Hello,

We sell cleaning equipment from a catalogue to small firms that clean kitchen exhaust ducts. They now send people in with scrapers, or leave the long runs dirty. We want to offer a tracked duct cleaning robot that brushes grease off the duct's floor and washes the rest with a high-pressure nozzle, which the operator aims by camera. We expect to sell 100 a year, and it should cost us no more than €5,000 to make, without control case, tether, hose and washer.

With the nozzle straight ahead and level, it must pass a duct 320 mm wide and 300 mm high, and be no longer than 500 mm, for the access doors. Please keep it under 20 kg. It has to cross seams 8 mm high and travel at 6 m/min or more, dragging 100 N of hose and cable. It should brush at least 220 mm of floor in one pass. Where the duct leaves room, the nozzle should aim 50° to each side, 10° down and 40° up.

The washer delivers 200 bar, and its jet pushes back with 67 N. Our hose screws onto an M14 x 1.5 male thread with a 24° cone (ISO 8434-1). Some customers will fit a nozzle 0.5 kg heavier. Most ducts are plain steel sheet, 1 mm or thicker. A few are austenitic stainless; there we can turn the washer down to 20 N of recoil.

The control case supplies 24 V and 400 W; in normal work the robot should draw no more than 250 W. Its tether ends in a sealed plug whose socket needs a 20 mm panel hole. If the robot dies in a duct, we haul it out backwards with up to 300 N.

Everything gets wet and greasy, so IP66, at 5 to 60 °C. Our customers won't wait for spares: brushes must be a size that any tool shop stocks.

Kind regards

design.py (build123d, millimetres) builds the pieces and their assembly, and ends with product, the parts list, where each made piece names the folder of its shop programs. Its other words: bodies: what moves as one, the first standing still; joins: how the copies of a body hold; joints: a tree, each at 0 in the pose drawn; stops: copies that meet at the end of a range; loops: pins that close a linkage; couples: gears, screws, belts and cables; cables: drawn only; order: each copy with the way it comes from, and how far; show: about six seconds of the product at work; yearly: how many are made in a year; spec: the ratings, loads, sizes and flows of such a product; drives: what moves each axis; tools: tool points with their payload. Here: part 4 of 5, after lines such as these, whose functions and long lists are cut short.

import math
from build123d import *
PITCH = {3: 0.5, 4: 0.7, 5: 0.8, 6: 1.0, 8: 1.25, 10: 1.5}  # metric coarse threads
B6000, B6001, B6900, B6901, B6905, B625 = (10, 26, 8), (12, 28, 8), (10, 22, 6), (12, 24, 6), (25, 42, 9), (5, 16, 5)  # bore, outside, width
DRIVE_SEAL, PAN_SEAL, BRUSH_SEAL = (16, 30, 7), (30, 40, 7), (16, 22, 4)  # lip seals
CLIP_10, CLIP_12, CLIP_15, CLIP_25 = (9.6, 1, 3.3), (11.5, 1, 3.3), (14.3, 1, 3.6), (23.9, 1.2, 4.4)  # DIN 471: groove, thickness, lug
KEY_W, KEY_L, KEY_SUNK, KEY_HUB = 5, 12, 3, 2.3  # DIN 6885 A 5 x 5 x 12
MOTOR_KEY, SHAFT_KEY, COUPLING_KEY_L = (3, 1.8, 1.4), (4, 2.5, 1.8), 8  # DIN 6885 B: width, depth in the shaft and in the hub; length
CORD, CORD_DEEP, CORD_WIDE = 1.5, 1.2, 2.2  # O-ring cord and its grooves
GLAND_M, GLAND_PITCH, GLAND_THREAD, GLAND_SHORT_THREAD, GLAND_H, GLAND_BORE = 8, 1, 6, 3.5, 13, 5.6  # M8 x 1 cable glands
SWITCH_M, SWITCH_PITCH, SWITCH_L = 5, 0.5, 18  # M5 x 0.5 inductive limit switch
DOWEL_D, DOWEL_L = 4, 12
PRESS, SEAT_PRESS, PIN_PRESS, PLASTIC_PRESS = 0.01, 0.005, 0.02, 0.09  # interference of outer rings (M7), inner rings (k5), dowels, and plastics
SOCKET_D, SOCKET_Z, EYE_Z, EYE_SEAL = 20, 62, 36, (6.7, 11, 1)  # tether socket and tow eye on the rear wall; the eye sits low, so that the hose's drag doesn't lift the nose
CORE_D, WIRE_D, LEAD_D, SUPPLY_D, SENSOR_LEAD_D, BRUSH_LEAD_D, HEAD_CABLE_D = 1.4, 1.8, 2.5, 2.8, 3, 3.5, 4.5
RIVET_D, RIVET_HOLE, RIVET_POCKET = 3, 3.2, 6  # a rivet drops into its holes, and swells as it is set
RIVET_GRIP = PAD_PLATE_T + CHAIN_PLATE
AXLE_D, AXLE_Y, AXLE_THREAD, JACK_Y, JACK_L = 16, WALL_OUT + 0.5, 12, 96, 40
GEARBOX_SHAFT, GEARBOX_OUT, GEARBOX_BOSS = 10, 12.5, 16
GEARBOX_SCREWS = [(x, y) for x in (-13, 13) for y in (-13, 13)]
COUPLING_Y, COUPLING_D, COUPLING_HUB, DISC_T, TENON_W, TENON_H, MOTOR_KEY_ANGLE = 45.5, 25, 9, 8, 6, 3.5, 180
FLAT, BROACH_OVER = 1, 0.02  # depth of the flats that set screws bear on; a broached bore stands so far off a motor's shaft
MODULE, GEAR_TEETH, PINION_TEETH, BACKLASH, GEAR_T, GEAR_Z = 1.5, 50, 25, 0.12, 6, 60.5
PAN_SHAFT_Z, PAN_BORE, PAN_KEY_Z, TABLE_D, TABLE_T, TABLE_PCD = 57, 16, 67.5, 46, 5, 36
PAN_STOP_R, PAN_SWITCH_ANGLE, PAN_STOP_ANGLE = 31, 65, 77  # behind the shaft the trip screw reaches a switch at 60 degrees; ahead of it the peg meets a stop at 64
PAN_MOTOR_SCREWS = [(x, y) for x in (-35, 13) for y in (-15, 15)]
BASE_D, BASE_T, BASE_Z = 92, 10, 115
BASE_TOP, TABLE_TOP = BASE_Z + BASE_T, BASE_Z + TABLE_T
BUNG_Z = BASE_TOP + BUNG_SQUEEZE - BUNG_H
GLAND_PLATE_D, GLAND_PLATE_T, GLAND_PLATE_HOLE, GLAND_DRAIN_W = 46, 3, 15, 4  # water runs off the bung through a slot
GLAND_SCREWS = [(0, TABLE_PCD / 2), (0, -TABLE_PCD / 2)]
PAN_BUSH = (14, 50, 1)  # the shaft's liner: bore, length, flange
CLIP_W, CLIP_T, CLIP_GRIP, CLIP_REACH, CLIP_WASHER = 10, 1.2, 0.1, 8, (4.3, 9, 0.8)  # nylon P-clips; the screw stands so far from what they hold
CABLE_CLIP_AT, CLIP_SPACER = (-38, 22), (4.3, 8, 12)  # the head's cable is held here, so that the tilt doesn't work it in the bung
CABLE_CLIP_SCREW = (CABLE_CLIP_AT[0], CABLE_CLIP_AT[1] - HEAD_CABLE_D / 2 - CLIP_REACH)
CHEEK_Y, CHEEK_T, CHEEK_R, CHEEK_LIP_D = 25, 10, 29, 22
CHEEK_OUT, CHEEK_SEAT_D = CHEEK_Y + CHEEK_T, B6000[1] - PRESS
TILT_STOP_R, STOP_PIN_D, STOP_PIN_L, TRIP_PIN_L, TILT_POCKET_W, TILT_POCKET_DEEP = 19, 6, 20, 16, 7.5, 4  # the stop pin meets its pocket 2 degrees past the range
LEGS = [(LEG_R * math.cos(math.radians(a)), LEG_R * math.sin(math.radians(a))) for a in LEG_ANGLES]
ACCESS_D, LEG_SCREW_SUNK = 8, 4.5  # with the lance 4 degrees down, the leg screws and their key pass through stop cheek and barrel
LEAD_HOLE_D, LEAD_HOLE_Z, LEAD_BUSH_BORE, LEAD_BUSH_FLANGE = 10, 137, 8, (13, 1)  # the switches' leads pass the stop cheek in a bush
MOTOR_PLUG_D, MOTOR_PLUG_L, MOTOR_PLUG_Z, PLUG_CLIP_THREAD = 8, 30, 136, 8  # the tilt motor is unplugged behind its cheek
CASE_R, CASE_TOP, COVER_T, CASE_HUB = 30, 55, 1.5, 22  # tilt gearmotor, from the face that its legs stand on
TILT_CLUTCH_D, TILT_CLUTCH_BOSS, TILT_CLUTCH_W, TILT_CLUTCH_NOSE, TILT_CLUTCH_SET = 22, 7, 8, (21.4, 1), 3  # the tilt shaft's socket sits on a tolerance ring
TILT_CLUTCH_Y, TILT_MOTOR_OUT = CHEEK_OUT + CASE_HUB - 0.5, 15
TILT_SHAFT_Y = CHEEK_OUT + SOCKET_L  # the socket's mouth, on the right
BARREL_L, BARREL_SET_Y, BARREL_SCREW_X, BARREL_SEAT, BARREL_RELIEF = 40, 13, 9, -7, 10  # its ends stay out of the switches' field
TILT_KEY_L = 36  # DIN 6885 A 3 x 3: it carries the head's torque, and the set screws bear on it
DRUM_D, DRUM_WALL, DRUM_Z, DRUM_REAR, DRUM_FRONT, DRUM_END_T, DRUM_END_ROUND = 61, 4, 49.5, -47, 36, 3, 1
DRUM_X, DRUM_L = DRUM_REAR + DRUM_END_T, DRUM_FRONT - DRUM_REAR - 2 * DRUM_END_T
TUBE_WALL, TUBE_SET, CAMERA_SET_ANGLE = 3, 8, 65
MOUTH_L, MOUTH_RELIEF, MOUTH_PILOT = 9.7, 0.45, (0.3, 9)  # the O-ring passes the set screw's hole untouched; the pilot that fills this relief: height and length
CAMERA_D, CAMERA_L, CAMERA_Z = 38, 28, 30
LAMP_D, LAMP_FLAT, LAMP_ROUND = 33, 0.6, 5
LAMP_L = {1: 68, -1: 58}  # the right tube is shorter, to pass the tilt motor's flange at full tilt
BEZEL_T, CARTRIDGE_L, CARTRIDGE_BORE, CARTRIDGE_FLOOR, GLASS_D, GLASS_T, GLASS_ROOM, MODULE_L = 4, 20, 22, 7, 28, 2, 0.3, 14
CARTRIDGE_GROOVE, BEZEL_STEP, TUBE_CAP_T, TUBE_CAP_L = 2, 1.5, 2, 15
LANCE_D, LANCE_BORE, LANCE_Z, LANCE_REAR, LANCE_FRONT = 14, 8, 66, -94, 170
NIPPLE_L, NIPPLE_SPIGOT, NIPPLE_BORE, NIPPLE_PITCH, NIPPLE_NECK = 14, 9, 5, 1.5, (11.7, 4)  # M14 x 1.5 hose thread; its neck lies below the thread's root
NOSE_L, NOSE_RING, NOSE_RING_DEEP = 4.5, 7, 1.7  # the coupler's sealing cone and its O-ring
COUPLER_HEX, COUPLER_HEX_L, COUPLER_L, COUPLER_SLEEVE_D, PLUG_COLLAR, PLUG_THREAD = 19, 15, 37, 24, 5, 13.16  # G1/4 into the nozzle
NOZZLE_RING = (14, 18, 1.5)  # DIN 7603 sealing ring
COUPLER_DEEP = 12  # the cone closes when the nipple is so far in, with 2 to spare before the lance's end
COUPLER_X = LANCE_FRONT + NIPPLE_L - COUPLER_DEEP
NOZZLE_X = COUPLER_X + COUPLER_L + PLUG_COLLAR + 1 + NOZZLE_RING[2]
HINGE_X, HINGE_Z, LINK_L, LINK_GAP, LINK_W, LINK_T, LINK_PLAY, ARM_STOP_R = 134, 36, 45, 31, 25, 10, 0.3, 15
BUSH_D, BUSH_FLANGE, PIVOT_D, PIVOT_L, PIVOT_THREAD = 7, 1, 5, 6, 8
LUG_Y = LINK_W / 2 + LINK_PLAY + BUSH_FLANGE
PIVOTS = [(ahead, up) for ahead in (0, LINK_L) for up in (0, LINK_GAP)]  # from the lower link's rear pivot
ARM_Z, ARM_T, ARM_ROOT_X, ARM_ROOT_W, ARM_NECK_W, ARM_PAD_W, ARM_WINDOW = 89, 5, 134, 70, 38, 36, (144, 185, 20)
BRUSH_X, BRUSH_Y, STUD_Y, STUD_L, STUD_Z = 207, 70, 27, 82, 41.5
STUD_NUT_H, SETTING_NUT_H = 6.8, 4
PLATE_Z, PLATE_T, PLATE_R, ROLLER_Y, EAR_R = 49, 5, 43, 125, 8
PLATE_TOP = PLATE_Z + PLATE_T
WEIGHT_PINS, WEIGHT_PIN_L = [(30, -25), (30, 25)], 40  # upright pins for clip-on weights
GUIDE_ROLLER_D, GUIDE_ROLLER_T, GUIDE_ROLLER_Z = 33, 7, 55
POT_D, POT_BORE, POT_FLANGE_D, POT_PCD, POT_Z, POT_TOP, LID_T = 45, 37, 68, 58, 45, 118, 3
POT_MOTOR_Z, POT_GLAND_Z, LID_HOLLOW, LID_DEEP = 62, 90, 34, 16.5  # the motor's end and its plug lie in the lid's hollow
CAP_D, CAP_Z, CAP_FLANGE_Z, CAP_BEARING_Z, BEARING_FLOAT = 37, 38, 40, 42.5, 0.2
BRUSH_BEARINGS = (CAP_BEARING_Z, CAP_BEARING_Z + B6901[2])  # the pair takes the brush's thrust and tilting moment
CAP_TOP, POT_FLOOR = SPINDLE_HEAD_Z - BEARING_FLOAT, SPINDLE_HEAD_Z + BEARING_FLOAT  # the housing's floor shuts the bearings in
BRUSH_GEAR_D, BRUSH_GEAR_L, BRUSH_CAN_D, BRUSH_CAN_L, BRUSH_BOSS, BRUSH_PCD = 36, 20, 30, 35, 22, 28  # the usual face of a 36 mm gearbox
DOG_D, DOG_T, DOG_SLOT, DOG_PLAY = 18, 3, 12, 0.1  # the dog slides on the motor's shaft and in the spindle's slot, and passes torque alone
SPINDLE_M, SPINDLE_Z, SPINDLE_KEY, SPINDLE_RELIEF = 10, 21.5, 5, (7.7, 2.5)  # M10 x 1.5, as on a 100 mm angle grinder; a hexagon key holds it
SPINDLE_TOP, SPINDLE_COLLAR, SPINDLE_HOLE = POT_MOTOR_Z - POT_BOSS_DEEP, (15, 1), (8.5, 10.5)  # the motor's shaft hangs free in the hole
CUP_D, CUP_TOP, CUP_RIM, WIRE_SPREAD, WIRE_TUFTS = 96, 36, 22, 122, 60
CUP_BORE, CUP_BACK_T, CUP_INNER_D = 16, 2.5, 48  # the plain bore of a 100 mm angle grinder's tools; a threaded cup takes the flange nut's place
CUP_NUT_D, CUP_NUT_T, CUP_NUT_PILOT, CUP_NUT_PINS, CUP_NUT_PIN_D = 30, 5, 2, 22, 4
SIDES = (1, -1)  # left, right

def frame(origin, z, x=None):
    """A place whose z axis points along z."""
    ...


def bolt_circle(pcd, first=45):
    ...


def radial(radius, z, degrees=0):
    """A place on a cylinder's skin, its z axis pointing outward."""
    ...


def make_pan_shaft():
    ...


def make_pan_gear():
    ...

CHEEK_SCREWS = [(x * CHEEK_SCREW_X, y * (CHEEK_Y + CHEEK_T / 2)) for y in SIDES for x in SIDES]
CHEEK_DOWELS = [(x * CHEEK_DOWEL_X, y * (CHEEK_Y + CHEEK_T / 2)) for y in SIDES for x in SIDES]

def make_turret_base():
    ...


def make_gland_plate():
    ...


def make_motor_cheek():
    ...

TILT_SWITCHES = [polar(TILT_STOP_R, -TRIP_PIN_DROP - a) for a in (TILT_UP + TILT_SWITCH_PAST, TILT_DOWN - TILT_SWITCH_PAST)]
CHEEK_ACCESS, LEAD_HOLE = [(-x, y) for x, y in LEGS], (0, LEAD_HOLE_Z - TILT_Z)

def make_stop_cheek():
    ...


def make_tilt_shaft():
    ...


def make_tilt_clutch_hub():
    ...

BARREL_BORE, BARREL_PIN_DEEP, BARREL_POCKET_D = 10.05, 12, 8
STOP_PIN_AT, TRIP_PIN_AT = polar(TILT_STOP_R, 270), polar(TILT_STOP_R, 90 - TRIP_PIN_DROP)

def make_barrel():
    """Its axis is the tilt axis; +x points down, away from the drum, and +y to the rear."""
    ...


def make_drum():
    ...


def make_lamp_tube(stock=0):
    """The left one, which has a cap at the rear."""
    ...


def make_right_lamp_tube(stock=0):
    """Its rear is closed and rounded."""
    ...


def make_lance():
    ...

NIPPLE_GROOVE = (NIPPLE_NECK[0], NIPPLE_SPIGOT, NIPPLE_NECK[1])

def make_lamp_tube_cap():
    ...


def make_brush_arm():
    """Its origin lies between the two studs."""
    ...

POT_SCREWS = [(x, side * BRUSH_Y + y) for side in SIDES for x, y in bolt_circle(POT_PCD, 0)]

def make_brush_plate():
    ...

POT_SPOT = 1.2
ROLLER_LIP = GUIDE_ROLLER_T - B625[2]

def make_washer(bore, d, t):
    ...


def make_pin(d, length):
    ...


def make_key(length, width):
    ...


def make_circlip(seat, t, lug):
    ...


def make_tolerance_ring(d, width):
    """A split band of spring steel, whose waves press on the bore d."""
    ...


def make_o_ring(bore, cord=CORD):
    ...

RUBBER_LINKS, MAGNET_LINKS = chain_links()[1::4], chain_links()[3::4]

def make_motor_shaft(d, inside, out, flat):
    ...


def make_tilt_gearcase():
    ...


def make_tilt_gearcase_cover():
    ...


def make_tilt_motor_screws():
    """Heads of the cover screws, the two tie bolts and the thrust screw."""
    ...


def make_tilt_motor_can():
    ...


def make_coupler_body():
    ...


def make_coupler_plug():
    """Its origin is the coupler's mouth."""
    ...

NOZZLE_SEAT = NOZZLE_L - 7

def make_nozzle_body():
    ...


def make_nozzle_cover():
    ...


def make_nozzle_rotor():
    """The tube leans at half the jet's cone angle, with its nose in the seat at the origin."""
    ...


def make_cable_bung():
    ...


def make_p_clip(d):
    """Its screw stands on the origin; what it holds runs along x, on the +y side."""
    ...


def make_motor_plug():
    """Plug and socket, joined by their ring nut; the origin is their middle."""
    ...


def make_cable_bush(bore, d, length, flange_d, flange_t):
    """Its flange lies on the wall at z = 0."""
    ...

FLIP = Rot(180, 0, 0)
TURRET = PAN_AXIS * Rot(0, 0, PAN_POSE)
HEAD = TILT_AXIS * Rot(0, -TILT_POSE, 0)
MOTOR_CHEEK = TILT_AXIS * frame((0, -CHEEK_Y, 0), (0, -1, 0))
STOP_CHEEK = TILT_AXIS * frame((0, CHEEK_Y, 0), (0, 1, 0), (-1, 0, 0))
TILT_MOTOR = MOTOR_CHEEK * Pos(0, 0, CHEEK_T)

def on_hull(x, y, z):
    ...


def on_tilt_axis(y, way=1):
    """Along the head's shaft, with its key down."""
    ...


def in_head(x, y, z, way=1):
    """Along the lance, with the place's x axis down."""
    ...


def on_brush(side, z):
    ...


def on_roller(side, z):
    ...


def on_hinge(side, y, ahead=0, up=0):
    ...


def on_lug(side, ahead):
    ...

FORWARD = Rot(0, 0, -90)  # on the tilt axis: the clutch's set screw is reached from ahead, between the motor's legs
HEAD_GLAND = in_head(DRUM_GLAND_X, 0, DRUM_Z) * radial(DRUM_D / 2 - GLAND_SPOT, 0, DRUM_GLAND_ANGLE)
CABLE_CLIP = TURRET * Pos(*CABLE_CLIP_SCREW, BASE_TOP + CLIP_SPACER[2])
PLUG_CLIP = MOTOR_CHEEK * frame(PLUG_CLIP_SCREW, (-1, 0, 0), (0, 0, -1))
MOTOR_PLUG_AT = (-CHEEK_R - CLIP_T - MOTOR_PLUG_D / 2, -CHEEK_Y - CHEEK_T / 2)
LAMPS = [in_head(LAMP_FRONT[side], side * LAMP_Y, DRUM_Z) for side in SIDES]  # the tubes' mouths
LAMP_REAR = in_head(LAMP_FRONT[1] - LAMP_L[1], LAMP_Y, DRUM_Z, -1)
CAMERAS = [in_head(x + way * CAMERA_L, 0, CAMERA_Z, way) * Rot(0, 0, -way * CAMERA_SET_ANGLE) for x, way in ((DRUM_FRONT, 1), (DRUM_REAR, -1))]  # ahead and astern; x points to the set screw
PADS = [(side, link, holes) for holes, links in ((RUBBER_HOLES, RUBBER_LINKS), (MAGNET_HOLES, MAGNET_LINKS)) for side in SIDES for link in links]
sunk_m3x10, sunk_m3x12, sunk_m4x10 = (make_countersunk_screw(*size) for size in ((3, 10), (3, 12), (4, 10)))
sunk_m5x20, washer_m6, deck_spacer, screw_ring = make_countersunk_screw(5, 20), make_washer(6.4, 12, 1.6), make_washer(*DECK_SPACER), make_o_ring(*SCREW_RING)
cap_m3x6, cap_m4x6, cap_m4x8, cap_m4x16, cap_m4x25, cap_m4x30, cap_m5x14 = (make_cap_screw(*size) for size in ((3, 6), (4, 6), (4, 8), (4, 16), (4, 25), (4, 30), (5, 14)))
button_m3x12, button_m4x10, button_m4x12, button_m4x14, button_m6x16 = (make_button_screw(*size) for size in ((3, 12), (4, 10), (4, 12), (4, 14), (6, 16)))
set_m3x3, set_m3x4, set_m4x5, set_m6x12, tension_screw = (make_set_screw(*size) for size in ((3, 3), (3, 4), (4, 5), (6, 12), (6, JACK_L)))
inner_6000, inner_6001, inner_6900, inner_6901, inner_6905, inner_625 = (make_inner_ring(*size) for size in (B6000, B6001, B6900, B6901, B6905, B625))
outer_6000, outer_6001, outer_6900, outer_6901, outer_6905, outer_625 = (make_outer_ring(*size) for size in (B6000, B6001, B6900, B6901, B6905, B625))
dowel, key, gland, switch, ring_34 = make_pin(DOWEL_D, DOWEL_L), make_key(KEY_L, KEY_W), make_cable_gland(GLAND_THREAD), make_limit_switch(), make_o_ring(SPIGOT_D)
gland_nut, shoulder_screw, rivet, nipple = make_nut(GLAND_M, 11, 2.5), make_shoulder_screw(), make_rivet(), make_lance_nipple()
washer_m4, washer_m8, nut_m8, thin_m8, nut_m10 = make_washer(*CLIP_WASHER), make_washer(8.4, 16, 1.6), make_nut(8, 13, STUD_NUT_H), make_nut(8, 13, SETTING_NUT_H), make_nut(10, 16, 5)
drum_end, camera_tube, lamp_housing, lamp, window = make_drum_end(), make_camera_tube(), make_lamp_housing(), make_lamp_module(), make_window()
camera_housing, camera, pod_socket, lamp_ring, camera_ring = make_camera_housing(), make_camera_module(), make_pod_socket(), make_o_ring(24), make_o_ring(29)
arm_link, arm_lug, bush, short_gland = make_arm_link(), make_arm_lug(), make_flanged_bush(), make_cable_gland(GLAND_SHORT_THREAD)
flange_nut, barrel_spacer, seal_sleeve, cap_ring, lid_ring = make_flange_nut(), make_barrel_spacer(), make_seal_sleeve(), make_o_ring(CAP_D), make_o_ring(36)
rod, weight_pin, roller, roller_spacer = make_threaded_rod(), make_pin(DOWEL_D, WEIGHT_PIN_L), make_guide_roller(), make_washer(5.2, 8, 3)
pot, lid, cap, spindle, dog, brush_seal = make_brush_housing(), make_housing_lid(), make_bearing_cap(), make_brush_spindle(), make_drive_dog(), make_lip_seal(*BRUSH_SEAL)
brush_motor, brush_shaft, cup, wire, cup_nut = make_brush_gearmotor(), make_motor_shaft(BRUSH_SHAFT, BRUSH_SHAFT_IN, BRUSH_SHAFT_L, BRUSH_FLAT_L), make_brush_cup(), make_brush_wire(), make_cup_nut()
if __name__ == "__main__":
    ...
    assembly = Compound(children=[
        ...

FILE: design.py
        TURRET * Pos(0, 0, PAN_SHAFT_Z) * make_pan_shaft(),  # Pan shaft-1
        TURRET * radial(B6905[0] / 2 - KEY_SUNK, PAN_KEY_Z) * key,  # Pan key-1
        TURRET * Pos(0, 0, GEAR_Z) * make_pan_gear(),  # Pan gear-1
        TURRET * Pos(-PAN_STOP_R, 0, GEAR_Z + GEAR_T) * cap_m4x6,  # Pan trip screw, thread lock-1
        TURRET * Pos(PAN_STOP_R, 0, GEAR_Z + GEAR_T) * cap_m4x6,  # Pan peg screw, thread lock-1
        TURRET * Pos(0, 0, GEAR_Z - CLIP_25[1] - 0.05) * make_circlip(*CLIP_25),  # Pan circlip-1
        TURRET * Pos(0, 0, BUNG_Z) * make_cable_bung(),  # Cable bung-1
        TURRET * Pos(0, 0, PAN_SHAFT_Z) * FLIP * make_cable_bush(PAN_BUSH[0], PAN_BORE + PLASTIC_PRESS, PAN_BUSH[1], PAN_BORE + 3, PAN_BUSH[2]),  # Shaft bush-1
        TURRET * Pos(0, 0, BASE_Z) * make_turret_base(),  # Turret base-1
        *[TURRET * Pos(x, y, BASE_TOP) * sunk_m4x10 for x, y in bolt_circle(TABLE_PCD)],  # Base screw
        TURRET * Pos(0, 0, BASE_TOP) * make_gland_plate(),  # Gland plate-1
        *[TURRET * Pos(x, y, BASE_TOP + GLAND_PLATE_T) * button_m4x12 for x, y in GLAND_SCREWS],  # Gland plate screw, thread lock
        *[TURRET * Pos(x, y, BASE_TOP - DOWEL_L / 2) * dowel for x, y in CHEEK_DOWELS],  # Cheek dowel
        *[TURRET * Pos(x, y, BASE_Z) * FLIP * sunk_m5x20 for x, y in CHEEK_SCREWS],  # Cheek screw
        TURRET * Pos(*CABLE_CLIP_SCREW, BASE_TOP) * make_washer(*CLIP_SPACER),  # Clip spacer-1
        CABLE_CLIP * make_p_clip(HEAD_CABLE_D),  # Cable clip-1
        PLUG_CLIP * make_p_clip(MOTOR_PLUG_D),  # Plug clip-1
        *[place * Pos(0, 0, 2 * CLIP_T) * washer_m4 for place in (CABLE_CLIP, PLUG_CLIP)],  # Clip washer
        CABLE_CLIP * Pos(0, 0, 2 * CLIP_T + CLIP_WASHER[2]) * cap_m4x25,  # Cable clip screw, thread lock-1
        PLUG_CLIP * Pos(0, 0, 2 * CLIP_T + CLIP_WASHER[2]) * button_m4x10,  # Plug clip screw, thread lock-1
        TURRET * frame((*MOTOR_PLUG_AT, MOTOR_PLUG_Z), (0, -1, 0)) * make_motor_plug(),  # Tilt motor plug-1

        MOTOR_CHEEK * make_motor_cheek(),  # Motor cheek-1
        STOP_CHEEK * make_stop_cheek(),  # Stop cheek-1
        *[place * Pos(0, 0, CHEEK_T - B6000[2]) * outer_6000 for place in (STOP_CHEEK, MOTOR_CHEEK)],  # Tilt bearing outer ring
        *[place * Pos(0, 0, CHEEK_T - B6000[2]) * inner_6000 for place in (STOP_CHEEK, MOTOR_CHEEK)],  # Tilt bearing inner ring
        *[STOP_CHEEK * Pos(x, y) * switch for x, y in TILT_SWITCHES],  # Tilt limit switch, thread lock
        STOP_CHEEK * Pos(*LEAD_HOLE, CHEEK_T) * make_cable_bush(LEAD_BUSH_BORE, LEAD_HOLE_D + PLASTIC_PRESS, CHEEK_T, *LEAD_BUSH_FLANGE),  # Cheek bush-1
        TILT_MOTOR * make_tilt_gearcase(),  # Tilt gearcase-1
        TILT_MOTOR * make_tilt_gearcase_cover(),  # Tilt gearcase cover-1
        TILT_MOTOR * make_tilt_motor_screws(),  # Tilt motor screws-1
        TILT_MOTOR * make_tilt_motor_can(),  # Tilt motor-1
        on_tilt_axis(-CHEEK_OUT - CASE_HUB) * FORWARD * make_motor_shaft(GEARBOX_SHAFT, CASE_TOP - CASE_HUB - 4, TILT_MOTOR_OUT, TILT_MOTOR_OUT),  # Tilt motor shaft-1
        *[MOTOR_CHEEK * Pos(x, y, LEG_SCREW_SUNK) * FLIP * cap_m4x16 for x, y in LEGS],  # Leg screw, thread lock
        on_tilt_axis(-TILT_SHAFT_Y) * make_tilt_shaft(),  # Tilt shaft-1
        on_tilt_axis(-TILT_CLUTCH_Y) * FORWARD * make_tilt_clutch_hub(),  # Tilt clutch hub-1
        on_tilt_axis(TILT_CLUTCH_BOSS + 0.1 - TILT_CLUTCH_Y) * make_tolerance_ring(TILT_CLUTCH_D, TILT_CLUTCH_W),  # Tilt clutch ring-1
        on_tilt_axis(-TILT_CLUTCH_Y) * FORWARD * radial(GEARBOX_SHAFT / 2 - FLAT + 5, TILT_CLUTCH_SET) * set_m4x5,  # Tilt clutch set screw, thread lock-1
        on_tilt_axis(CHEEK_OUT + 0.15) * make_circlip(*CLIP_10),  # Tilt circlip-1

        on_tilt_axis(-BARREL_L / 2) * make_barrel(),  # Barrel-1
        on_tilt_axis(0) * radial(B6000[0] / 2 - MOTOR_KEY[1], 0) * make_key(TILT_KEY_L, MOTOR_KEY[0]),  # Tilt key-1
        *[on_tilt_axis(side * BARREL_L / 2, side) * barrel_spacer for side in SIDES],  # Barrel spacer
        *[on_tilt_axis(side * BARREL_SET_Y) * radial(B6000[0] / 2 - MOTOR_KEY[1] + MOTOR_KEY[0] + 12, 0) * set_m6x12 for side in SIDES],  # Barrel set screw, thread lock
        on_tilt_axis(BARREL_L / 2 - BARREL_PIN_DEEP + 0.2) * Pos(*STOP_PIN_AT) * make_pin(STOP_PIN_D, STOP_PIN_L),  # Tilt stop pin-1
        on_tilt_axis(BARREL_L / 2 - BARREL_PIN_DEEP + 0.2) * Pos(*TRIP_PIN_AT) * make_pin(STOP_PIN_D, TRIP_PIN_L),  # Tilt trip pin-1
        *[HEAD * Pos(side * BARREL_SCREW_X, 0, BARREL_SEAT) * FLIP * cap_m4x30 for side in SIDES],  # Drum screw, thread lock

        in_head(DRUM_X, 0, DRUM_Z) * make_drum(),  # Drum-1
        *[in_head(x, 0, DRUM_Z, way) * drum_end for x, way in ((DRUM_X + DRUM_L, 1), (DRUM_X, -1))],  # Drum end
        *[place * Pos(0, 0, -CAMERA_L) * camera_tube for place in CAMERAS],  # Camera tube
        LAMPS[0] * Pos(0, 0, -LAMP_L[1]) * make_lamp_tube(),  # Lamp tube-1
        LAMPS[1] * Pos(0, 0, -LAMP_L[-1]) * make_right_lamp_tube(),  # Right lamp tube-1
        in_head(LANCE_REAR, 0, LANCE_Z) * make_lance(),  # Lance-1
        *[in_head(x - way * NIPPLE_SPIGOT, 0, LANCE_Z, way) * nipple for x, way in ((LANCE_FRONT, 1), (LANCE_REAR, -1))],  # Lance nipple
        HEAD_GLAND * gland,  # Head gland-1
        *[place * Pos(0, 0, -CARTRIDGE_L) * FLIP * pod_socket for place in LAMPS + CAMERAS],  # Pod socket
        *[place * Pos(0, 0, -CARTRIDGE_L) * lamp_housing for place in LAMPS],  # Lamp housing
        CAMERAS[0] * Pos(0, 0, -CARTRIDGE_L) * camera_housing,  # Camera housing-1
        CAMERAS[1] * Pos(0, 0, -CARTRIDGE_L) * camera_housing,  # Rear camera housing-1
        *[place * Pos(0, 0, CARTRIDGE_GROOVE + 1 - length) * lamp_ring for places, length in ((LAMPS, CARTRIDGE_L), ([LAMP_REAR], TUBE_CAP_L)) for place in places],  # Lamp O-ring
        *[place * Pos(0, 0, CARTRIDGE_GROOVE + 1 - CARTRIDGE_L) * camera_ring for place in CAMERAS],  # Camera O-ring
        *[place * Pos(0, 0, CARTRIDGE_FLOOR - CARTRIDGE_L) * lamp for place in LAMPS],  # Lamp
        *[place * Pos(0, 0, CARTRIDGE_FLOOR - CARTRIDGE_L) * camera for place in CAMERAS],  # Camera
        *[place * Pos(0, 0, BEZEL_T - GLASS_T - GLASS_ROOM) * window for place in LAMPS + CAMERAS],  # Window
        LAMP_REAR * Pos(0, 0, -TUBE_CAP_L) * make_lamp_tube_cap(),  # Lamp tube cap-1
        *[place * radial(d / 2 - TUBE_WALL + MOUTH_PILOT[0] + 3, -TUBE_SET) * set_m3x3 for places, d in ((LAMPS + [LAMP_REAR], LAMP_D), (CAMERAS, CAMERA_D)) for place in places],  # Tube set screw, thread lock
        in_head(COUPLER_X, 0, LANCE_Z) * make_coupler_body(),  # Coupler body-1
        in_head(COUPLER_X + COUPLER_DEEP - NOSE_RING_DEEP, 0, LANCE_Z) * make_o_ring(NOSE_RING),  # Coupler O-ring-1
        in_head(COUPLER_X + COUPLER_L, 0, LANCE_Z) * make_coupler_plug(),  # Coupler plug-1
        in_head(NOZZLE_X - NOZZLE_RING[2], 0, LANCE_Z) * make_washer(*NOZZLE_RING),  # Nozzle sealing ring-1
        in_head(NOZZLE_X, 0, LANCE_Z) * make_nozzle_body(),  # Nozzle body-1
        in_head(NOZZLE_X, 0, LANCE_Z) * make_nozzle_cover(),  # Nozzle cover-1
        in_head(NOZZLE_X + NOZZLE_SEAT - 1.3, 0, LANCE_Z) * make_nozzle_rotor(),  # Nozzle rotor-1

        *[on_hinge(side, LUG_Y, *at) * FLIP * bush for at in PIVOTS for side in SIDES],  # Hinge bush
        *[on_hinge(side, LINK_W / 2, *at) * shoulder_screw for at in PIVOTS for side in SIDES],  # Pivot screw, thread lock
        *[on_hinge(side, LINK_W / 2, ARM_STOP_R) * shoulder_screw for side in SIDES],  # Arm stop screw, thread lock
        *[on_hinge(-1, -LINK_W / 2, *at) * arm_link for at in PIVOTS[:2]],  # Arm link
        *[on_lug(side, LINK_L) * arm_lug for side in SIDES],  # Arm lug
        on_hull(BRUSH_X, 0, ARM_Z) * make_brush_arm(),  # Brush arm-1
        on_hull(BRUSH_X, 0, PLATE_Z) * make_brush_plate(),  # Brush plate-1
        *[on_hull(BRUSH_X, side * STUD_Y, STUD_Z + STUD_L) * rod for side in SIDES],  # Hanger stud
        *[on_hull(BRUSH_X, side * STUD_Y, z) * thin_m8 for z in (ARM_Z - SETTING_NUT_H, PLATE_TOP) for side in SIDES],  # Setting nut
        *[on_hull(BRUSH_X, side * STUD_Y, ARM_Z + ARM_T) * washer_m8 for side in SIDES],  # Stud washer
        *[on_hull(BRUSH_X, side * STUD_Y, z) * nut_m8 for z in (ARM_Z + ARM_T + 1.6, PLATE_Z - STUD_NUT_H) for side in SIDES],  # Stud nut, thread lock
        *[on_hull(BRUSH_X + x, y, PLATE_Z) * weight_pin for x, y in WEIGHT_PINS],  # Weight pin
        *[on_roller(side, PLATE_TOP) * roller_spacer for side in SIDES],  # Roller spacer
        *[on_roller(side, GUIDE_ROLLER_Z + ROLLER_LIP) * inner_625 for side in SIDES],  # Roller bearing inner ring
        *[on_roller(side, GUIDE_ROLLER_Z + ROLLER_LIP) * outer_625 for side in SIDES],  # Roller bearing outer ring
        *[on_roller(side, GUIDE_ROLLER_Z) * roller for side in SIDES],  # Guide roller
        *[on_roller(side, GUIDE_ROLLER_Z + GUIDE_ROLLER_T) * cap_m5x14 for side in SIDES],  # Roller screw, thread lock
        *[on_brush(side, POT_Z) * pot for side in SIDES],  # Brush housing
        *[on_brush(side, POT_TOP - TUBE_CAP_L) * lid for side in SIDES],  # Housing lid
        *[on_brush(side, POT_TOP - TUBE_CAP_L + CARTRIDGE_GROOVE + 1) * lid_ring for side in SIDES],  # Lid O-ring
        *[on_brush(side, POT_TOP) * radial(POT_D / 2 - TUBE_WALL + MOUTH_PILOT[0] + 3, -TUBE_SET, 270) * set_m3x3 for side in SIDES],  # Lid set screw, thread lock
        *[on_brush(side, 0) * radial(POT_D / 2 - POT_SPOT, POT_GLAND_Z, 180) * short_gland for side in SIDES],  # Brush gland
        *[on_brush(side, POT_MOTOR_Z) * FLIP * brush_motor for side in SIDES],  # Brush gearmotor
        *[on_brush(side, POT_MOTOR_Z) * FLIP * brush_shaft for side in SIDES],  # Brush motor shaft
        *[on_brush(side, POT_FLOOR) * Pos(x, y) * FLIP * sunk_m3x12 for side in SIDES for x, y in bolt_circle(BRUSH_PCD)],  # Brush motor screw, thread lock
        *[on_brush(side, CAP_Z) * cap for side in SIDES],  # Bearing cap
        *[on_brush(side, POT_Z + CORD_DEEP - CORD / 2) * cap_ring for side in SIDES],  # Cap O-ring
        *[on_hull(BRUSH_X + x, y, PLATE_TOP) * button_m4x14 for x, y in POT_SCREWS],  # Brush housing screw, thread lock
        *[on_brush(side, z) * outer_6901 for side in SIDES for z in BRUSH_BEARINGS],  # Brush bearing outer ring
        *[on_brush(side, z) * inner_6901 for side in SIDES for z in BRUSH_BEARINGS],  # Brush bearing inner ring
        *[on_brush(side, CUP_TOP) * seal_sleeve for side in SIDES],  # Seal sleeve
        *[on_brush(side, CAP_Z + BRUSH_SEAL[2]) * FLIP * brush_seal for side in SIDES],  # Brush seal
        *[on_brush(side, SPINDLE_Z) * spindle for side in SIDES],  # Brush spindle
        *[on_brush(side, SPINDLE_TOP - DOG_T) * dog for side in SIDES],  # Drive dog
        *[on_brush(side, 0) * cup for side in SIDES],  # Brush cup
        *[on_brush(side, 0) * wire for side in SIDES],  # Brush wire
        *[on_brush(side, CUP_TOP - CUP_BACK_T - CUP_NUT_T) * cup_nut for side in SIDES],  # Brush flange nut
        *[on_brush(side, CUP_TOP - CUP_BACK_T - CUP_NUT_T) * FLIP * nut_m10 for side in SIDES],  # Brush lock nut, thread lock
    ])


# ================================================================ product
YELLOW, BLACK, ANODISED = "#dca022 paint", "#1b1c21 paint", "black anodised"
STEEL, STAINLESS, FREE_STAINLESS, ALUMINIUM = "mild steel S235", "stainless steel 304", "stainless steel 303", "aluminium 6061-T6"


def made(name, material, finish, **more):
    return {name: {"folder": name.lower().replace(" ", "_"), "material": material, "finish": finish, **more}}


def standard(size, *names, finish="stainless steel"):
    return {name: {"bought": size, "finish": finish} for name in names}


def unit(size, name, material, finish, grams, threads=None, **more):
    return {name: {"bought": size, "material": material, "finish": finish, "grams": grams, **({"threads": threads} if threads else {}), **more}}


def thread(d, pitch, z0, z1, at=(0, 0), male=False):
    return {"male": male, "d": d, "pitch": pitch, "from": [*at, z0], "to": [*at, z1]}


def bearing(size, name):
    return standard(size, f"{name} bearing inner ring", f"{name} bearing outer ring")


def of(name, *numbers):
    return [f"{name}-{k}" for k in numbers]


def several(name, count, k=1):
    """The k-th set of count copies."""
    return of(name, *range(count * (k - 1) + 1, count * k + 1))


def each(k, *names):
    return [f"{name}-{k}" for name in names]


def point(place, x=0, y=0, z=0):
    return [round(v, 3) for v in (place * Pos(x, y, z)).position]


def way(place, x=0, y=0, z=0):
    return [round(v, 5) for v in (place * Pos(x, y, z)).position - place.position]


def put(copies, direction=None, travel=None):
    return {"put": [copies] if isinstance(copies, str) else copies, **({"from": list(direction), "travel": travel} if direction else {})}


def group(name, *steps):
    return {"group": name, "steps": list(steps)}


TRACK_MOTOR = "worm gear motor 24 V 30 W, 45 rpm, 4.5 N m, 75:1, 2 A, shaft 10 mm with keyway, with suppressor"
PAN_GEARMOTOR = "worm gear motor 24 V 12 W, 10 rpm, 3.5 N m, 0.6 A, 600:1, shaft 8 mm, with suppressor"
TILT_GEARMOTOR = "worm gear motor 24 V 30 W, 60 mm can, with spur stage, 5 rpm, 6 N m, 1.5 A, sealed, shaft 10 mm, with suppressor"
BRUSH_GEARMOTOR = "brushless planetary gear motor 36 mm, 24 V 30 W, 450 rpm, 0.5 N m, 19:1, 1.7 A, with built-in driver"
COUPLING = "Oldham coupling 25 x 26, stainless hubs and greased aluminium bronze disc, bores 10 and 12 with keyways, 10 N m, 0.8 mm offset"
COUPLER = "ball-lock quick coupler with plug, M14 x 1.5 with 24 degree sealing cone to G1/4, 250 bar, FKM seals"
NOZZLE = "rotary nozzle G1/4, 250 bar, 100 C, 22 degree cone"
CUP_BRUSH = "crimped steel wire cup brush 100 mm, shallow, flat back with a plain 16 mm bore"
MAGNET_SHOE = "neodymium channel magnet 40 x 13.5 x 6, two holes, nickel plated, with a bonded 1 mm nitrile tread, 40 N on 1 mm sheet, 100 C"
TETHER_SOCKET = "sealed circular connector, 20 mm panel socket, IP68, 2 x 20 A and 4 signal contacts, with panel gasket"
GLAND = "cable gland M8 x 1, cable 2.5 to 5.5 mm, IP68, with sealing ring"
BORE_CLIP = "bore circlip DIN 472 28 x 1.2, groove 29.4 x 1.3, stainless"
SHOULDER_SCREW = "shoulder screw 5 x 6, M4, 12.9, black zinc flake"
LIMIT_SWITCH = "inductive proximity switch M5 x 0.5, flush, 24 V NPN, 1.5 mm, IP67"
DECK_SCREW, PAN_HOUSING_SCREW = (f"countersunk sealing screw M4 x {length}, A2, with a nitrile O-ring 4.5 x 1 in a groove of the head" for length in (10, 8))
POST_SCREW = "socket cap sealing screw M4 x 12, A2, with a nitrile O-ring 4 x 1 in a groove of the head"
GLAND_THREADS = [thread(GLAND_M, GLAND_PITCH, 0, -GLAND_THREAD, male=True)]
SWITCH_THREADS = [thread(SWITCH_M, SWITCH_PITCH, 0, SWITCH_L - 3, male=True)]
SET_THREAD = [{"male": False, "d": 4, "pitch": 0.7, "from": [COUPLING_D / 2, 0, COUPLING_HUB / 2], "to": [5, 0, COUPLING_HUB / 2]}]

PIECES = {
    **made("Hull tub", STEEL, BLACK), **made("Front wall", STEEL, BLACK), **made("Rear wall", STEEL, BLACK), **made("Top frame", STEEL, BLACK),
    **made("Hinge lug", STEEL, BLACK), **made("Deck", STEEL, YELLOW), **made("Deck gasket", "foam", "black rubber"),  # closed-cell nitrile sponge
    **made("Motor bracket", STEEL, "zinc steel"), **made("Control board", "FR4", "green plastic"),
    **made("Drive housing", ALUMINIUM, ANODISED), **made("Drive shaft", FREE_STAINLESS, "stainless steel"),
    **made("Drive sprocket", STAINLESS, "stainless steel"), **made("Idler sprocket", STAINLESS, "stainless steel"),
    **made("Idler axle", FREE_STAINLESS, "stainless steel"), **made("Idler spacer", FREE_STAINLESS, "stainless steel"),
    **made("Inner plate", ALUMINIUM, ANODISED), **made("Side plate", ALUMINIUM, YELLOW), **made("Track post", FREE_STAINLESS, "stainless steel"),
    **made("Chain guide", "acetal (POM)", "black plastic"), **made("Rubber pad", "rubber NBR", "#2c2f38 rubber"), **made("Pad plate", STAINLESS, "stainless steel"),
    **made("Pan housing", ALUMINIUM, ANODISED), **made("Bearing spacer", ALUMINIUM, "aluminium"), **made("Pan shaft", FREE_STAINLESS, "stainless steel"),
    **made("Pan gear", "steel C45", "blackened steel"), **made("Pan pinion", "steel C45", "blackened steel"), **made("Pan motor plate", STEEL, "zinc steel"),
    **made("Pan clutch hub", FREE_STAINLESS, "stainless steel"), **made("Tilt clutch hub", FREE_STAINLESS, "blackened steel"),
    **made("Turret base", ALUMINIUM, YELLOW), **made("Motor cheek", ALUMINIUM, YELLOW), **made("Stop cheek", ALUMINIUM, YELLOW),
    **made("Tilt shaft", FREE_STAINLESS, "blackened steel"), **made("Barrel", ALUMINIUM, YELLOW), **made("Barrel spacer", FREE_STAINLESS, "stainless steel"), **made("Gland plate", STAINLESS, YELLOW),
    **made("Drum", STAINLESS, YELLOW), **made("Drum end", STAINLESS, YELLOW), **made("Camera tube", STAINLESS, YELLOW), **made("Lamp tube", STAINLESS, YELLOW), **made("Right lamp tube", STAINLESS, YELLOW),
    **made("Lance", STAINLESS, YELLOW), **made("Lance nipple", STAINLESS, "#55565a steel", threads=[thread(LANCE_D, NIPPLE_PITCH, NIPPLE_SPIGOT + NIPPLE_L, sum(NIPPLE_GROOVE[1:]), male=True)]),
    **made("Lamp housing", ALUMINIUM, ANODISED), **made("Camera housing", ALUMINIUM, ANODISED), **made("Rear camera housing", ALUMINIUM, "#dca022 anodised", folder="camera_housing"),
    **made("Lamp tube cap", ALUMINIUM, ANODISED), **made("Seal sleeve", "stainless steel 420", "stainless steel"),
    **made("Arm link", STEEL, BLACK), **made("Arm lug", STEEL, BLACK), **made("Brush arm", STEEL, BLACK), **made("Brush plate", STEEL, BLACK),
    **made("Drive dog", "steel C45", "blackened steel"), **made("Brush housing", ALUMINIUM, ANODISED), **made("Housing lid", ALUMINIUM, ANODISED),
    **made("Bearing cap", ALUMINIUM, ANODISED), **made("Brush spindle", FREE_STAINLESS, "stainless steel"), **made("Guide roller", "acetal (POM)", "white plastic"),

    **standard("ISO10642 M3x10", "Pan plate screw, thread lock"), **standard("ISO10642 M3x12", "Brush motor screw, thread lock"),
    **standard("ISO10642 M4x10", "Side plate screw, thread lock", "Base screw"), **standard("ISO4762 M4x16", "Leg screw, thread lock"),
    **standard("ISO10642 M5x20", "Cheek screw"),
    **standard("ISO4762 M3x6", "Board screw"), **standard("ISO4762 M4x6", "Pan stop screw, thread lock", "Pan peg screw, thread lock", "Pan trip screw, thread lock", finish="blackened steel"),
    **standard("ISO4762 M4x8", "Track motor screw, thread lock", "Pan motor screw, thread lock"),
    **standard("ISO4762 M5x14", "Roller screw, thread lock"), **standard("ISO4762 M4x30", "Drum screw, thread lock"), **standard("ISO4762 M4x25", "Cable clip screw, thread lock"),
    **standard("ISO7380 M4x10", "Plug clip screw, thread lock"), **standard("ISO7380 M4x12", "Gland plate screw, thread lock"),
    **standard("ISO7380 M3x12", "Drive housing screw, thread lock"), **standard("ISO7380 M4x14", "Brush housing screw, thread lock"), **standard("ISO7380 M6x16", "Idler screw, thread lock"),
    **standard("ISO4026 M3x3", "Tube set screw, thread lock"), **standard("ISO4026 M3x3", "Lid set screw, thread lock", finish="blackened steel"),
    **standard("ISO4026 M3x4", "Pan clutch set screw, thread lock"),
    **standard("ISO4026 M4x5", "Coupling set screw, thread lock", "Sprocket set screw, thread lock", "Tilt clutch set screw, thread lock"),
    **standard("ISO4026 M6x12", "Barrel set screw, thread lock"), **standard(f"ISO4026 M6x{JACK_L}", "Tension screw, thread lock"), **standard(f"ROD M8x{STUD_L}", "Hanger stud"),
    **standard("ISO7040 M6", "Tow eye nut"), **standard("ISO4032 M8", "Stud nut, thread lock"),
    **standard("ISO4035 M8", "Setting nut"), **standard("ISO4035 M10", "Brush lock nut, thread lock"),
    **standard("ISO7089 M4", "Clip washer"), **standard("ISO7089 M6", "Tow eye washer", "Idler washer"), **standard("ISO7089 M8", "Stud washer"),
    **standard("ISO2338 4x12", "Cheek dowel"), **standard(f"RIVET {RIVET_D}x{RIVET_GRIP}", "Pad rivet"),
    **standard("ORING 34x1.5", "Drive housing O-ring", finish="black rubber"), **standard("ORING 36x1.5", "Lid O-ring", finish="black rubber"), **standard("ORING 37x1.5", "Cap O-ring", finish="black rubber"),
    **standard("ORING 4x1", "Screw O-ring", finish="black rubber"), **standard("ORING 48x1.5", "Pan housing O-ring", finish="black rubber"),
    **standard("ORING 24x1.5", "Lamp O-ring", finish="black rubber"), **standard("ORING 29x1.5", "Camera O-ring", finish="black rubber"),
    **unit(DECK_SCREW, "Deck screw, self-sealing", "stainless steel", "stainless steel", 1.2, [thread(4, 0.7, -2.5, -10, male=True)]),
    **unit(PAN_HOUSING_SCREW, "Pan housing screw, self-sealing", "stainless steel", "stainless steel", 1, [thread(4, 0.7, -2.5, -8, male=True)]),
    **unit(POST_SCREW, "Post screw, self-sealing", "stainless steel", "stainless steel", 2, [thread(4, 0.7, 0, -12, male=True)]),
    **unit(DECK_SCREW, "Deck O-ring", "rubber NBR", "black rubber", 0.02), **unit(PAN_HOUSING_SCREW, "Pan flange O-ring", "rubber NBR", "black rubber", 0.02),
    **unit(POST_SCREW, "Post O-ring", "rubber NBR", "black rubber", 0.02),
    # all ball bearings are stainless, greased and sealed on both sides
    **bearing("BEARING 6001", "Drive"), **bearing("BEARING 6900", "Plate"), **bearing("BEARING 6001", "Idler"),
    **bearing("BEARING 6000", "Tilt"), **bearing("BEARING 6901", "Brush"), **bearing("BEARING 625", "Roller"),
    **unit("ball bearing 6905-2RS, 25 x 42 x 9", "Pan bearing inner ring", "stainless steel", "stainless steel", 14),
    **unit("ball bearing 6905-2RS, 25 x 42 x 9", "Pan bearing outer ring", "stainless steel", "stainless steel", 28),
    **unit("rotary shaft seal 16 x 30 x 7, type AS, FKM", "Drive seal", "rubber FKM", "black rubber", 7),
    **unit("rotary shaft seal 30 x 40 x 7, type A, FKM", "Pan seal", "rubber FKM", "black rubber", 10),
    **unit("rotary shaft seal 16 x 22 x 4, type A, FKM", "Brush seal", "rubber FKM", "black rubber", 2),
    **unit("shaft circlip DIN 471 12 x 1, groove 11.5 x 1.1", "Drive circlip", "spring steel", "blackened steel", 0.5, flexible=True),
    **unit("shaft circlip DIN 471 15 x 1, groove 14.3 x 1.1, stainless", "Sprocket circlip", "stainless spring steel", "stainless steel", 0.7, flexible=True),
    **unit("shaft circlip DIN 471 25 x 1.2, groove 23.9 x 1.3", "Pan circlip", "spring steel", "blackened steel", 1.9, flexible=True),
    **unit("shaft circlip DIN 471 10 x 1, groove 9.6 x 1.1, stainless", "Tilt circlip", "stainless spring steel", "stainless steel", 0.4, flexible=True),
    **unit(BORE_CLIP, "Idler circlip", "stainless spring steel", "stainless steel", 1.8, flexible=True),
    **unit("tolerance ring 16 x 6, stainless, slips at 4 N m", "Pan clutch ring", "stainless spring steel", "stainless steel", 0.7, flexible=True),
    **unit("tolerance ring 22 x 8, stainless, slips at 13 N m", "Tilt clutch ring", "stainless spring steel", "stainless steel", 1.3, flexible=True),
    **unit("hardened dowel pin 6 m6 x 20, martensitic stainless, ISO 8734", "Tilt stop pin", "hardened stainless steel 420", "stainless steel", 4.4),
    **unit("hardened dowel pin 6 m6 x 16, martensitic stainless, ISO 8734", "Tilt trip pin", "hardened stainless steel 420", "stainless steel", 3.5),
    **unit("flat sealing ring DIN 7603 14 x 18 x 1.5, copper", "Nozzle sealing ring", "copper", "copper", 1.3),
    **unit("hardened dowel pin 4 m6 x 40, martensitic stainless, ISO 8734", "Weight pin", "hardened stainless steel 420", "stainless steel", 3.9),
    **unit("bonded seal M6, 6.7 x 11 x 1, stainless and nitrile", "Tow eye seal", "stainless steel", "stainless steel", 0.35),
    **unit("spacer sleeve 4.3 x 7 x 2, stainless", "Deck spacer", "stainless steel", "stainless steel", 0.4),
    **unit("gland lock nut M8 x 1, 11 x 2.5", "Gland nut", "brass", "nickel", 1.1, [thread(GLAND_M, GLAND_PITCH, 0, 2.5)]),
    **unit("parallel key DIN6885 A 5 x 5 x 12, stainless", "Drive key", "stainless steel", "stainless steel", 2.1),
    **unit("parallel key DIN6885 A 5 x 5 x 12, stainless", "Pan key", "stainless steel", "stainless steel", 2.1),
    **unit("parallel key DIN6885 A 3 x 3 x 36, stainless", "Tilt key", "stainless steel", "stainless steel", 2.5),
    **unit("parallel key DIN6885 B 3 x 3 x 8", "Motor key", "steel C45", "steel", 0.6), **unit("parallel key DIN6885 B 4 x 4 x 8", "Coupling key", "steel C45", "steel", 1),
    **unit("weld stud M4 x 10, ISO 13918 PT, steel 4.8, copper plated", "Bracket stud", STEEL, "copper plated steel", 0.9, [thread(4, 0.7, 2, 10, male=True)]),
    **unit("weld stud M3 x 6, ISO 13918 PT, steel 4.8, copper plated", "Board stud", STEEL, "copper plated steel", 0.4, [thread(3, 0.5, 1, 6, male=True)]),
    **unit("brass spacer M3 x 12, hexagon 5.5, tapped through", "Standoff", "brass", "brass", 2.1, [thread(3, 0.5, 0, 6), thread(3, 0.5, 12, 6)]),
    **unit("serrated flange nut M4, flange 10", "Bracket nut", "stainless steel", "stainless steel", 1.4, [thread(4, 0.7, 0, 4.6)]),
    **unit(SHOULDER_SCREW, "Pivot screw, thread lock", "alloy steel 12.9", "blackened steel", 3.5, [thread(4, 0.7, 0, -PIVOT_THREAD, male=True)]),
    **unit(SHOULDER_SCREW, "Arm stop screw, thread lock", "alloy steel 12.9", "blackened steel", 3.5, [thread(4, 0.7, 0, -PIVOT_THREAD, male=True)]),
    **unit("flanged plain bush 5 x 7 x 5, flange 11, plastic", "Hinge bush", "filled pa6 with solid lubricant", "dark grey plastic", 0.2),
    **unit("spacer sleeve 5.2 x 8 x 3, stainless", "Roller spacer", "stainless steel", "stainless steel", 0.7),
    **unit("eye bolt M6, 75 kg, stainless A2", "Tow eye", "stainless steel", "stainless steel", 45, [thread(6, 1, -13, 0, male=True)]),
    **unit("roller chain 06B-1, stainless, 52 pitches, with bent tabs on every outer link and a joining link", "Track chain", "stainless steel", "#7d7460 steel", 300),
    **unit(MAGNET_SHOE, "Magnet shoe", "steel", "#76777a steel", 18), **unit(MAGNET_SHOE, "Shoe tread", "rubber NBR", "#76777a rubber", 0.6),
    **unit(TRACK_MOTOR, "Track gearbox", "zinc alloy", "zinc alloy", 360, [thread(4, 0.7, 0, -6, at) for at in GEARBOX_SCREWS]),
    **unit(TRACK_MOTOR, "Track motor", "nickel steel", "nickel", 260), **unit(TRACK_MOTOR, "Track motor shaft", "steel", "steel", 26),
    **unit(COUPLING, "Coupling motor hub", "stainless steel", "stainless steel", 31, SET_THREAD), **unit(COUPLING, "Coupling shaft hub", "stainless steel", "stainless steel", 28, SET_THREAD),
    **unit(COUPLING, "Coupling disc", "bronze CuAl10", "bronze", 22),
    **unit(PAN_GEARMOTOR, "Pan gearbox", "zinc alloy", "zinc alloy", 230, [thread(4, 0.7, 0, -6, at) for at in PAN_MOTOR_SCREWS]),
    **unit(PAN_GEARMOTOR, "Pan motor", "nickel steel", "nickel", 160), **unit(PAN_GEARMOTOR, "Pan motor shaft", "steel", "steel", 18),
    **unit(TILT_GEARMOTOR, "Tilt gearcase", "aluminium", "#5b5c63 paint", 400, [thread(4, 0.7, 0, 12, at) for at in LEGS]),
    **unit(TILT_GEARMOTOR, "Tilt gearcase cover", "steel", "#858a8a paint", 45), **unit(TILT_GEARMOTOR, "Tilt motor screws", "steel", "zinc steel", 2.5),
    **unit(TILT_GEARMOTOR, "Tilt motor", "steel", "#232a35 paint", 720), **unit(TILT_GEARMOTOR, "Tilt motor shaft", "steel", "steel", 27),
    **unit(BRUSH_GEARMOTOR, "Brush gearmotor", "steel", "steel", 210, [thread(3, 0.5, 0, -6, at) for at in bolt_circle(BRUSH_PCD)]),
    **unit(BRUSH_GEARMOTOR, "Brush motor shaft", "steel", "steel", 8),
    **unit("angle grinder flange nut M10 x 1.5, 30 mm, with a 16 mm pilot", "Brush flange nut", "stainless steel", "stainless steel", 25, [thread(SPINDLE_M, PITCH[SPINDLE_M], 0, CUP_NUT_T + CUP_NUT_PILOT)]),
    **unit(CUP_BRUSH, "Brush cup", "steel", "#666a6e paint", 190),
    **unit(CUP_BRUSH, "Brush wire", "steel wire", "#2b2a28 steel", 210),
    **unit(COUPLER, "Coupler body", "brass", "#b5824e brass", 70, [thread(LANCE_D, NIPPLE_PITCH, 0, COUPLER_DEEP + 1)]),
    **unit(COUPLER, "Coupler plug", "stainless steel", "stainless steel", 27, [thread(PLUG_THREAD, 1.337, PLUG_COLLAR + 1, PLUG_COLLAR + 12, male=True)]),
    **unit(COUPLER, "Coupler O-ring", "rubber FKM", "black rubber", 0.1),
    **unit(NOZZLE, "Nozzle body", "brass", "brass", 200, [thread(PLUG_THREAD, 1.337, 0, 11)]), **unit(NOZZLE, "Nozzle cover", "PA6", "#262733 plastic", 30),
    **unit(NOZZLE, "Nozzle rotor", "stainless steel", "stainless steel", 8),
    **unit("self-adhesive NBR edge strip 5 x 1", "Edge trim", "rubber NBR", "black rubber", 5),
    **unit("LED strip 24 V 5 W in silicone sleeve 10 x 5, IP67, 0.95 m", "Light strip", "silicone", "#a9adbf plastic", 55),
    **unit(TETHER_SOCKET, "Tether socket", "brass", "nickel", 28, [thread(SOCKET_D, 1, 0, -9, male=True)]),
    **unit(TETHER_SOCKET, "Tether socket nut", "brass", "nickel", 4, [thread(SOCKET_D, 1, 0, 3)]),
    **unit("membrane vent plug M8 x 1, IP68, with sealing ring", "Breather", "PA6", "black plastic", 1, GLAND_THREADS),
    **unit(GLAND, "Hull gland", "PA6", "black plastic", 2, GLAND_THREADS), **unit(GLAND, "Head gland", "PA6", "black plastic", 2, GLAND_THREADS),
    **unit(GLAND + ", short thread 3.5", "Brush gland", "brass", "#25262b nickel", 5, [thread(GLAND_M, GLAND_PITCH, 0, -GLAND_SHORT_THREAD, male=True)]),
    **unit(LIMIT_SWITCH, "Pan limit switch, thread lock", "stainless steel", "stainless steel", 3, SWITCH_THREADS), **unit(LIMIT_SWITCH, "Tilt limit switch, thread lock", "stainless steel", "stainless steel", 3, SWITCH_THREADS),
    **unit("five-hole sealing insert for an M25 cable gland, 20 x 12, not slit", "Cable bung", "rubber NBR", "black rubber", 4), **unit("flanged cable bush 16 x 14 x 50, nylon", "Shaft bush", "PA6", "black plastic", 2.8),
    **unit("flanged cable bush 10 x 8 x 10, nylon", "Cheek bush", "PA6", "black plastic", 0.4),
    **unit("nylon P-clip for 4.5 mm, 10 wide, M4 hole", "Cable clip", "PA6", "black plastic", 0.6, flexible=True),
    **unit("nylon P-clip for 8 mm, 10 wide, M4 hole", "Plug clip", "PA6", "black plastic", 0.8, flexible=True),
    **unit("spacer sleeve 4.3 x 8 x 12, stainless", "Clip spacer", "stainless steel", "stainless steel", 3.4),
    **unit("keyed two-pole in-line plug and socket, 8 mm, IP67, 5 A", "Tilt motor plug", "PA6", "black plastic", 3),
    **unit("keyed three-pole miniature socket with plug, for a 5 mm hole", "Pod socket", "PA6", "white plastic", 0.4),
    **unit("flanged rubber cable sleeve for a 5 mm hole, 2 long", "Strip grommet", "rubber NBR", "black rubber", 0.1),
    **unit("LED lamp module 24 V 3 W, 21 mm, with reflector and driver", "Lamp", "aluminium", "#3a3f4c steel", 6),
    **unit("camera module 12 V 1 W, 21 mm, analogue video", "Camera", "plastic", "black plastic", 8),
    **unit("toughened glass disc 28 x 2", "Window", "glass", "clear", 3),
}

HANDS = [(1, 1, "left"), (2, -1, "right")]  # copy number, side, name
# Each clutch is one body with what it drives, and slips only when the lance is knocked
BODIES = {
    "hull": ["Hull tub-1"],
    "turret": each(1, "Pan shaft", "Pan key", "Pan gear", "Pan trip screw, thread lock", "Pan peg screw, thread lock", "Pan circlip", "Cable bung", "Shaft bush", "Turret base", "Motor cheek", "Stop cheek", "Tilt gearcase", "Tilt gearcase cover", "Tilt motor screws", "Tilt motor")
    + each(1, "Gland plate", "Cheek bush", "Clip spacer", "Cable clip", "Cable clip screw, thread lock", "Plug clip", "Plug clip screw, thread lock", "Tilt motor plug") + several("Gland plate screw, thread lock", 2) + several("Clip washer", 2)
    + several("Pan bearing inner ring", 2) + several("Base screw", 4) + several("Cheek dowel", 4) + several("Cheek screw", 4)
    + several("Tilt bearing outer ring", 2) + several("Tilt limit switch, thread lock", 2) + several("Leg screw, thread lock", 3),
    "pan pinion": each(1, "Pan motor shaft", "Pan clutch hub", "Pan clutch ring", "Pan clutch set screw, thread lock", "Pan pinion"),
    "head": each(1, "Tilt motor shaft", "Tilt clutch hub", "Tilt clutch ring", "Tilt clutch set screw, thread lock", "Tilt shaft", "Tilt circlip", "Tilt key", "Barrel", "Tilt stop pin", "Tilt trip pin", "Drum", "Lance", "Head gland",
                 "Lamp tube", "Right lamp tube", "Lamp tube cap", "Camera housing", "Rear camera housing", "Coupler body", "Coupler O-ring", "Coupler plug", "Nozzle sealing ring", "Nozzle body", "Nozzle cover")
    + [c for k in (1, 2) for c in each(k, "Tilt bearing inner ring", "Barrel spacer", "Barrel set screw, thread lock", "Drum screw, thread lock", "Drum end", "Camera tube", "Lance nipple", "Lamp housing", "Lamp", "Camera", "Camera O-ring")]
    + several("Pod socket", 4) + several("Window", 4) + several("Lamp O-ring", 3) + several("Tube set screw, thread lock", 5),
    "jet rotor": ["Nozzle rotor-1"],
    "lower link": ["Arm link-1", *of("Pivot screw, thread lock", 1, 2, 5, 6), *several("Arm stop screw, thread lock", 2)],
    "upper link": ["Arm link-2", *of("Pivot screw, thread lock", 3, 4, 7, 8)],
    "brush arm": each(1, "Brush arm", "Brush plate") + several("Hinge bush", 4, 2) + several("Brush motor screw, thread lock", 8) + several("Brush housing screw, thread lock", 8)
    + several("Stud nut, thread lock", 4) + several("Setting nut", 4) + several("Brush bearing outer ring", 4)
    + [c for k in (1, 2) for c in each(k, "Arm lug", "Hanger stud", "Stud washer", "Weight pin", "Roller spacer", "Roller bearing inner ring", "Roller screw, thread lock",
                                       "Brush housing", "Housing lid", "Lid O-ring", "Lid set screw, thread lock", "Brush gland", "Brush gearmotor", "Bearing cap", "Cap O-ring", "Brush seal")],
    **{f"{hand} sprocket": each(k, "Drive sprocket", "Drive shaft", "Drive key", "Sprocket set screw, thread lock", "Sprocket circlip", "Drive circlip", "Drive bearing inner ring", "Plate bearing inner ring",
                                "Coupling key", "Coupling shaft hub", "Coupling disc", "Coupling motor hub", "Motor key", "Track motor shaft") + several("Coupling set screw, thread lock", 2, k) for k, _, hand in HANDS},
    **{f"{hand} idler": each(k, "Idler sprocket", "Idler bearing outer ring", "Idler circlip") for k, _, hand in HANDS},
    **{f"{hand} brush": each(k, "Brush cup", "Brush wire", "Brush flange nut", "Brush lock nut, thread lock", "Brush spindle", "Drive dog", "Seal sleeve", "Brush motor shaft")
       + several("Brush bearing inner ring", 2, k) for k, _, hand in HANDS},
    **{f"{hand} roller": each(k, "Guide roller", "Roller bearing outer ring") for k, _, hand in HANDS},
}

PODS = [each(k, "Lamp housing", "Lamp", "Lamp O-ring") for k in (1, 2)] + [[housing, *each(k, "Camera", "Camera O-ring")] for k, housing in enumerate(each(1, "Camera housing", "Rear camera housing"), 1)]
JOINS = [
    # the hull is TIG welded all round; the studs are welded by capacitor discharge
    *[[wall, other, "weld"] for wall in ("Front wall-1", "Rear wall-1") for other in ("Hull tub-1", "Top frame-1")], ["Top frame-1", "Hull tub-1", "weld"],
    *[[lug, "Front wall-1", "weld"] for lug in several("Hinge lug", 2)],
    *[[stud, "Hull tub-1", "weld"] for stud in several("Bracket stud", 4) + several("Board stud", 4)],
    # the rubber is vulcanised onto its primed plate
    *[[pad, plate, "overmould"] for pad, plate in zip(several("Rubber pad", 2 * len(RUBBER_LINKS)), several("Pad plate", 2 * len(RUBBER_LINKS)))],
    *[each(k, "Shoe tread", "Magnet shoe") + ["glue"] for k in range(1, 2 * len(MAGNET_LINKS) + 1)],  # the shoes come with their treads bonded on
    # two solid rivets through each pad and shoe are upset under the chain's tabs
    *[[rivet, f"Track chain-{SIDES.index(side) + 1}", "stake"] for k, (side, _, _) in enumerate(PADS, 1) for rivet in several("Pad rivet", 2, k)],
    ["Light strip-1", "Hull tub-1", "glue"], ["Edge trim-1", "Deck-1", "glue"],

    *[[lug, "Brush arm-1", "weld"] for lug in several("Arm lug", 2)],
    # retaining compound seals each sleeve on its spindle
    *[each(k, "Seal sleeve", "Brush spindle") + ["glue"] for k in (1, 2)],
    # the head is TIG welded in a jig, with 308L filler
    *[[f"{a}-{k}", b, "weld"] for k in (1, 2) for a, b in (("Drum end", "Drum-1"), ("Drum end", "Lance-1"), ("Camera tube", f"Drum end-{k}"))],
    ["Lamp tube-1", "Drum-1", "weld"], ["Right lamp tube-1", "Drum-1", "weld"],
    *[[nipple, "Lance-1", "solder"] for nipple in several("Lance nipple", 2)],
    # lamps and cameras are bedded in thermal silicone with their sockets, the windows in clear silicone
    *[[inside, housing, "glue"] for k, (housing, module, _) in enumerate(PODS, 1) for inside in (module, f"Pod socket-{k}", f"Window-{k}")],
    *[[f"{a}-{k}", f"{b}-{k}", "press"] for k in (1, 2) for a, b in (
        ("Drive bearing outer ring", "Drive housing"), ("Drive bearing inner ring", "Drive shaft"), ("Drive seal", "Drive housing"),
        ("Plate bearing outer ring", "Side plate"), ("Plate bearing inner ring", "Drive shaft"), ("Idler bearing outer ring", "Idler sprocket"),
        ("Brush seal", "Bearing cap"), ("Roller bearing outer ring", "Guide roller"))],
    *[[ring, f"Bearing cap-{k}", "press"] for k in (1, 2) for ring in several("Brush bearing outer ring", 2, k)],
    *[[bush, lug, "press"] for bush, lug in zip(several("Hinge bush", 8), 2 * several("Hinge lug", 2) + 2 * several("Arm lug", 2))],
